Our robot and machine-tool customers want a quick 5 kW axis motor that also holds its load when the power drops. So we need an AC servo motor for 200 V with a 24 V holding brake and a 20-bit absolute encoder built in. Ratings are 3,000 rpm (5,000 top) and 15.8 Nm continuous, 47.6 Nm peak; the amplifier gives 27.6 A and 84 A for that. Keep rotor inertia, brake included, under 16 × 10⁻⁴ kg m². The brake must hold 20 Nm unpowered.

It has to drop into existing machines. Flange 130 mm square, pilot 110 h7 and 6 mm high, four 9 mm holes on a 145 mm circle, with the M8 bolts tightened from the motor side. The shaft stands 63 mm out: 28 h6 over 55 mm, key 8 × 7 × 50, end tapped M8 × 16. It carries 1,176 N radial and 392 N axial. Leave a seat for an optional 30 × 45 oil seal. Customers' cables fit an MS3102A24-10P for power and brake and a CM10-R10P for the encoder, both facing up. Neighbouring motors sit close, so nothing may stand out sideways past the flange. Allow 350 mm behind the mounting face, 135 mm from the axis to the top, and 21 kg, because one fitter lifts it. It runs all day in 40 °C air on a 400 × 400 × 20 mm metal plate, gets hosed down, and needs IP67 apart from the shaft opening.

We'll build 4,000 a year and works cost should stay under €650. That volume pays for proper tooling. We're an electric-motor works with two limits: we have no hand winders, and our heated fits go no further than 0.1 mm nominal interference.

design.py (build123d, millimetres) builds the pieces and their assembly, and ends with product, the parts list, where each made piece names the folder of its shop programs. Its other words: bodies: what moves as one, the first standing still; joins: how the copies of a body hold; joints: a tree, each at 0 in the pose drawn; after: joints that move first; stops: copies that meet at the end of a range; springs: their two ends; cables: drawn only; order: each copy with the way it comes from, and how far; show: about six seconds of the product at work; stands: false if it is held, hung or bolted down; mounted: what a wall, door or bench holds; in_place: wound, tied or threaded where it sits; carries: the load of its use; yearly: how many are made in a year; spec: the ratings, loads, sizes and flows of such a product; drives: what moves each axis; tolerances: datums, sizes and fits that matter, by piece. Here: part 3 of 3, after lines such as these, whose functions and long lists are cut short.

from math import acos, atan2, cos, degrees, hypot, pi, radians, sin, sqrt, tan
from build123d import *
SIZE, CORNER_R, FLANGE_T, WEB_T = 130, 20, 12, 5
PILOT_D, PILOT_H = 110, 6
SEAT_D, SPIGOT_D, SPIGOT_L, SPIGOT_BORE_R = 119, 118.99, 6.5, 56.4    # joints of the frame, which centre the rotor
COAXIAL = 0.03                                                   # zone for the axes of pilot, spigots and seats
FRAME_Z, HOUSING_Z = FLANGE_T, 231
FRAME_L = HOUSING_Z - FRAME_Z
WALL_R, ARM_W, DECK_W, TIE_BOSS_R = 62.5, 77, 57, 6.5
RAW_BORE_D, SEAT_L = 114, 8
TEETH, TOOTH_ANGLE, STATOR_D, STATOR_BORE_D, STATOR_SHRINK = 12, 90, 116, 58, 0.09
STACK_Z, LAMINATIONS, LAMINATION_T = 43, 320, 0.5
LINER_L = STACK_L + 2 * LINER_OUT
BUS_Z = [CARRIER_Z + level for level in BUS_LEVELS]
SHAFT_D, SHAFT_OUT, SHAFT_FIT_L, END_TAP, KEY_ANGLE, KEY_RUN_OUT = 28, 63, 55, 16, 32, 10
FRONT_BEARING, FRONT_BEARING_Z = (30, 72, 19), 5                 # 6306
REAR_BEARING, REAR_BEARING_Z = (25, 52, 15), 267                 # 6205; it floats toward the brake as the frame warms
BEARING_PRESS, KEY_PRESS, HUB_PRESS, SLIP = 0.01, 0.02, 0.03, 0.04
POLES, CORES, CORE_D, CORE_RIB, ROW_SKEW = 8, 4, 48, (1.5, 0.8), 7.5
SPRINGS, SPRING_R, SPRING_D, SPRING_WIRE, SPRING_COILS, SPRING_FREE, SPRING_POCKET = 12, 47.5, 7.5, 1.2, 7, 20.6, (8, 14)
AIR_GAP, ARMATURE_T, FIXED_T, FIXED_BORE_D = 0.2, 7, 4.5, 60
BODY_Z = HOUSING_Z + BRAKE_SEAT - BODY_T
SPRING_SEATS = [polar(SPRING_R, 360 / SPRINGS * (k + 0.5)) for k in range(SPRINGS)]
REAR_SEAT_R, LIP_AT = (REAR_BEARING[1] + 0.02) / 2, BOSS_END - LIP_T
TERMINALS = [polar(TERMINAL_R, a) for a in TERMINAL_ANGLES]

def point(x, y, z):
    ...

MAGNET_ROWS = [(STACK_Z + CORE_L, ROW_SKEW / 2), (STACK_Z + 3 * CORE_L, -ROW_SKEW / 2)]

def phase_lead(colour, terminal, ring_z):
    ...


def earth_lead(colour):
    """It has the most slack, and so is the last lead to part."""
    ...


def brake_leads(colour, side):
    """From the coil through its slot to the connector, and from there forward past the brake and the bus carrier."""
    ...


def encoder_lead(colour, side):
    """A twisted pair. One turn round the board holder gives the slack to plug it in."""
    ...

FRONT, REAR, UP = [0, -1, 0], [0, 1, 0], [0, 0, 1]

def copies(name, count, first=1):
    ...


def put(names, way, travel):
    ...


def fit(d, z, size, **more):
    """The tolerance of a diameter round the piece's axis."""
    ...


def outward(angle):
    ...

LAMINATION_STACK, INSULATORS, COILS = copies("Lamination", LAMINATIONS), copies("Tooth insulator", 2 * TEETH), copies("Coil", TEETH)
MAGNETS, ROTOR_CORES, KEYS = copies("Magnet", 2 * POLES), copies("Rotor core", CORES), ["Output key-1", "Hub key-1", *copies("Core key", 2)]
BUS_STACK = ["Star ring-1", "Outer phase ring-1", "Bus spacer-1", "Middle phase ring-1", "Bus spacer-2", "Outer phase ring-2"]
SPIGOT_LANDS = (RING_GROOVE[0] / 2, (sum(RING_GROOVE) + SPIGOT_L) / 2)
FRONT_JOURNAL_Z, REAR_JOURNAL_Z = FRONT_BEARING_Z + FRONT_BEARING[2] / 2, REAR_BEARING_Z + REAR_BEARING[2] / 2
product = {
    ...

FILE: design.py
    "stops": [
        {"joint": "brake", "at": 0, "between": ["Armature-1", "Brake lining-2"]},
        {"joint": "brake", "at": AIR_GAP, "between": ["Armature-1", "Brake body-1"]},
        {"joint": "disc float", "at": 0, "between": ["Brake lining-1", "Fixed plate-1"]},
        {"joint": "disc float", "at": AIR_GAP, "between": ["Brake lining-2", "Armature-1"]},
    ],
    # 12 springs of 77 N on two faces at 38.6 mm hold 25 N m with a friction of 0.35, and 20 N m with 0.28.
    # At 120 C and 21.6 V the coil has 570 ampere-turns: it pulls 1880 N against their 927 N at the new gap, and frees the brake until wear has made that 0.4
    "springs": [{"copy": f"Brake spring-{k + 1}", "from": ["armature", point(*xy, BODY_Z - AIR_GAP)], "to": ["stator", point(*xy, BODY_Z + SPRING_POCKET[1])]}
                for k, xy in enumerate(SPRING_SEATS)],
    # 12 slots, 8 poles, 39 turns a tooth, four coils in parallel: with hot magnets 16.6 N m at 27.6 A, before iron loss, and 48 N m at 84 A; 5000 rpm at most
    "drives": [{"joint": "shaft", "by": ["Coil-1", "Magnet-1"], "rated": 15.8, "peak": 47.6, "speed": 30000, "brake": True}],
    # Rails, all from the amplifier in its cabinet:
    #   200 V three-phase, 27.6 A rated, 84 A peak: power receptacle, three 4 mm2 leads, phase rings, coils, star ring
    #   protective earth: power receptacle, a 4 mm2 lead, the earth screw on bare metal of the frame; the pedestal by its two bare pads,
    #     the receptacle's shell by toothed washers, and the other castings by their bare joint faces and screws
    #   24 V DC, 0.83 A from the brake relay, which has the suppressor: power receptacle, two sleeved 600 V leads, brake connector, brake coil
    #   5 V DC, 0.15 A, and 3.6 V from the battery: encoder receptacle, three twisted pairs for supply, battery and data, encoder board
    # Fuses and overload protection are the amplifier's. The stop button acts on its safe torque off and opens the brake relay;
    # without power the springs close the brake.
    "cables": [
        *map(phase_lead, ("red", "white", "blue"), TERMINALS, BUS_Z),
        earth_lead("green"),
        *brake_leads("yellow", -1),
        *brake_leads("black", 1),
        *[encoder_lead(colour, side) for colour, side in (("red", -1.6), ("orange", 0), ("blue", 1.6))],
    ],
    "order": [
        {"put": ["Frame-1"]},
        {"group": "wound stator", "steps": [
            {"put": LAMINATION_STACK[:1]},
            *[put(name, REAR, 1) for name in LAMINATION_STACK[1:]],
            put(copies("Slot liner", TEETH), REAR, LINER_L + 5),
            put(INSULATORS[:TEETH], FRONT, 10),
            put(INSULATORS[TEETH:], REAR, 10),
            *[{"put": [name], "in_place": "wound"} for name in COILS],
            # The phase rings come with their leads soldered in; the filled carrier goes on as one, and its funnels find the coil ends
            {"group": "bus ring", "steps": [{"put": ["Bus carrier-1"]}, *[put(name, REAR, 10) for name in BUS_STACK]]},
            put("@bus ring", REAR, 15),
            {"put": ["Bus potting-1"], "in_place": "poured"},
        ]},
        # The phase leads lie folded into the bore, and are drawn up through the window when the stack is home
        put("@wound stator", REAR, FRAME_L),
        put("Stator screw-1", UP, 15),
        {"group": "rotor and flange", "steps": [
            {"put": ["Shaft-1"]},
            put("Balance ring-1", REAR, 260),
            put(copies("Core key", 2), outward(0), 10),
            *[put(name, REAR, 260) for name in (*ROTOR_CORES, "Balance ring-2")],
            *[put(name, outward(MAGNET_ROWS[k // POLES][1] + 360 / POLES * (k + 0.5)), 10) for k, name in enumerate(MAGNETS)],
            {"put": ["Magnet band-1"], "in_place": "wound"},
            put("Hub key-1", outward(0), 10),
            put("Brake hub-1", REAR, 80),
            put("Bearing retainer-1", FRONT, 100),
            put(["Front bearing inner ring-1", "Front bearing outer ring-1"], FRONT, 100),
            put("Front circlip-1", FRONT, 80),
            {"group": "flange", "steps": [{"put": ["Flange-1"]}, put("Frame O-ring-1", REAR, 15)]},
            put("@flange", FRONT, 100),
            put(copies("Bonded seal", 3), FRONT, 10),
            put(copies("Retainer screw", 3), FRONT, 40),
        ]},
        put("@rotor and flange", FRONT, 300),
        put(copies("Flange screw", 4), FRONT, 30),
        {"group": "lined disc", "steps": [{"put": ["Brake disc-1"]}, put("Brake lining-1", FRONT, 5), put("Brake lining-2", REAR, 5)]},
        {"group": "brake", "steps": [
            {"put": ["Brake body-1"]},
            put("Brake dowel-1", REAR, 10),
            put("Brake coil-1", FRONT, 25),
            put(copies("Brake spring", SPRINGS), FRONT, 25),
            put(copies("Brake sleeve", 3), FRONT, 15),
            put("Armature-1", FRONT, 15),
            put("@lined disc", FRONT, 10),
            put(copies("Brake shim", 3), FRONT, 5),
            put("Fixed plate-1", FRONT, 10),
            put(copies("Fixed plate screw", 3), FRONT, 30),
        ]},

        # Bearing and brake go into the housing on the bench, where the brake's leads are laid and plugged
        {"group": "housing", "steps": [
            {"put": ["Brake housing-1"]},
            put("Frame O-ring-2", FRONT, 15),
            put("Wave spring-1", FRONT, 65),
            put(["Rear bearing inner ring-1", "Rear bearing outer ring-1"], FRONT, 65),
            put("@brake", FRONT, 50),
            put(copies("Bonded seal", 6, 4), REAR, 20),
            put(copies("Brake screw", 3), REAR, 25),
            put("Brake connector-1", UP, 15),
        ]},
        # A sleeve through the seal's seat presses on the bearing's inner ring. The coil is live, so that the freed disc finds the hub's spline,
        # and the brake's leads are drawn up through the frame's window as the housing closes
        put("@housing", REAR, 80),
        put(copies("Housing screw", 4), REAR, 60),
        put("Rear circlip-1", REAR, 15),
        put("Earth lug-1", UP, 10),
        put("Earth washer-1", UP, 5),
        put("Earth screw-1", UP, 10),
        put("Pedestal gasket-1", UP, 15),
        put("Pedestal-1", UP, 20),
        put("Power receptacle gasket-1", UP, 5),
        # The six leads are soldered into the cups and sleeved above the pedestal, and fold into their loops as the receptacle goes down
        put("Power receptacle-1", UP, 25),
        put(copies("Pedestal washer", 4), UP, 25),
        put(copies("Pedestal screw", 4), UP, 65),
        put("Cap gasket-1", UP, 15),
        put("Lead cap-1", UP, 20),
        put(copies("Washer", 4), UP, 5),
        put(copies("Cap screw", 4), UP, 25),
        put("Dust seal-1", REAR, 10),
        put("Encoder hub-1", REAR, 10),
        put("Encoder screw-1", REAR, 15),
        # The shaft turns in its own bearings under a camera while the disc's track is trued to 2 um, 0.5 arc minutes; then its glue is set by UV light
        put("Encoder disc-1", REAR, 5),
        put("Turn magnet-1", REAR, 5),
        put("Board holder-1", REAR, 15),
        {"group": "board", "steps": [{"put": ["Encoder board-1"]}, put("Encoder socket-1", REAR, 5)]},
        put("@board", REAR, 10),
        # Then the rotor is driven, and the angles of its poles and of the turn magnet on the disc's code are stored in the encoder
        put(copies("Board screw", 3), REAR, 20),
        {"group": "cover", "steps": [
            {"put": ["Encoder cover-1"]},
            put("Plate gasket-1", UP, 5),
            put("Receptacle plate-1", UP, 5),
            put(copies("Washer", 8, 5), UP, 5),
            put(copies("Plate screw", 4), UP, 15),
            put("Encoder receptacle gasket-1", UP, 5),
            put("Encoder receptacle-1", UP, 12),
            put(copies("Sealing washer", 4), UP, 20),
            put(copies("Receptacle screw", 4), UP, 25),
        ]},
        put("Cover gasket-1", REAR, 35),
        put("Encoder plug-1", UP, 6),
        put("@cover", REAR, 40),
        put(copies("Cover washer", 4), REAR, 30),
        put(copies("Cover screw", 4), REAR, 45),
        put("Output key-1", outward(0), 10),
        put(["Warning label-1", "Rating label-1", "Test sticker-1"], UP, 5),
    ],
    "show": [
        {"move": {"brake": AIR_GAP, "disc float": AIR_GAP / 2}, "seconds": 0.4},
        {"move": {"shaft": 90}, "seconds": 0.7},
        {"move": {"shaft": -90}, "seconds": 1},
        {"move": {"shaft": 1080}, "seconds": 3.5},
        {"move": {"brake": 0, "disc float": 0}, "seconds": 0.4},
    ],
    # The chain of seats from the stator's bore to both bearings and the pilot; the journals' bands are k5 on 30 and 25
    "tolerances": {
        "Flange": {"datums": [[0, WALL_R, FLANGE_T], [FRONT_BEARING[1] / 2, 0, FRONT_JOURNAL_Z]],
                   "features": [fit(FRONT_BEARING[1], FRONT_JOURNAL_Z, "H6"), fit(PILOT_D, -PILOT_H / 2, "h7", position=COAXIAL),
                                *[fit(SPIGOT_D, FLANGE_T + z, "h6", position=COAXIAL) for z in SPIGOT_LANDS]]},
        "Frame": {"datums": [[0, WALL_R, 0], [STATOR_D / 2, 0, FRAME_L / 2]],
                  "features": [fit(STATOR_D, FRAME_L / 2, "H6"), *[fit(SEAT_D, z, "H6", position=COAXIAL) for z in (SEAT_L / 2, FRAME_L - SEAT_L / 2)]]},
        "Brake housing": {"datums": [[0, WALL_R, 0], [REAR_SEAT_R, 0, REAR_JOURNAL_Z - HOUSING_Z]],
                          "features": [fit(2 * REAR_SEAT_R, REAR_JOURNAL_Z - HOUSING_Z, "H6"),
                                       *[fit(SPIGOT_D, -z, "h6", position=COAXIAL) for z in SPIGOT_LANDS]]},
        "Lamination": {"features": [fit(STATOR_D + STATOR_SHRINK, LAMINATION_T / 2, [-0.055, 0.055])]},
        "Shaft": {"features": [fit(SHAFT_D, -SHAFT_OUT / 2, "h6"), fit(FRONT_BEARING[0] + BEARING_PRESS, FRONT_JOURNAL_Z, "h5"),
                               fit(REAR_BEARING[0] + BEARING_PRESS, REAR_JOURNAL_Z, "h5")]},
    },
    "stands": False,
    "mounted": ["Flange-1"],
    "carries": [{"on": ["Shaft-1"], "newtons": 1176}],
    "spec": {
        "grams": 19000, "size": [130, 372, 184], "volts": 200, "watts": 5000, "ip": 67,
        "mates": [["Flange-1", "PCD 145"], ["Shaft-1", "M8"]],
        "loads": [{"on": "Shaft-1", "newtons": 392, "way": REAR, "at": point(0, 0, -SHAFT_OUT)}, {"joint": "shaft", "newton_metres": 47.6}],
    },
}
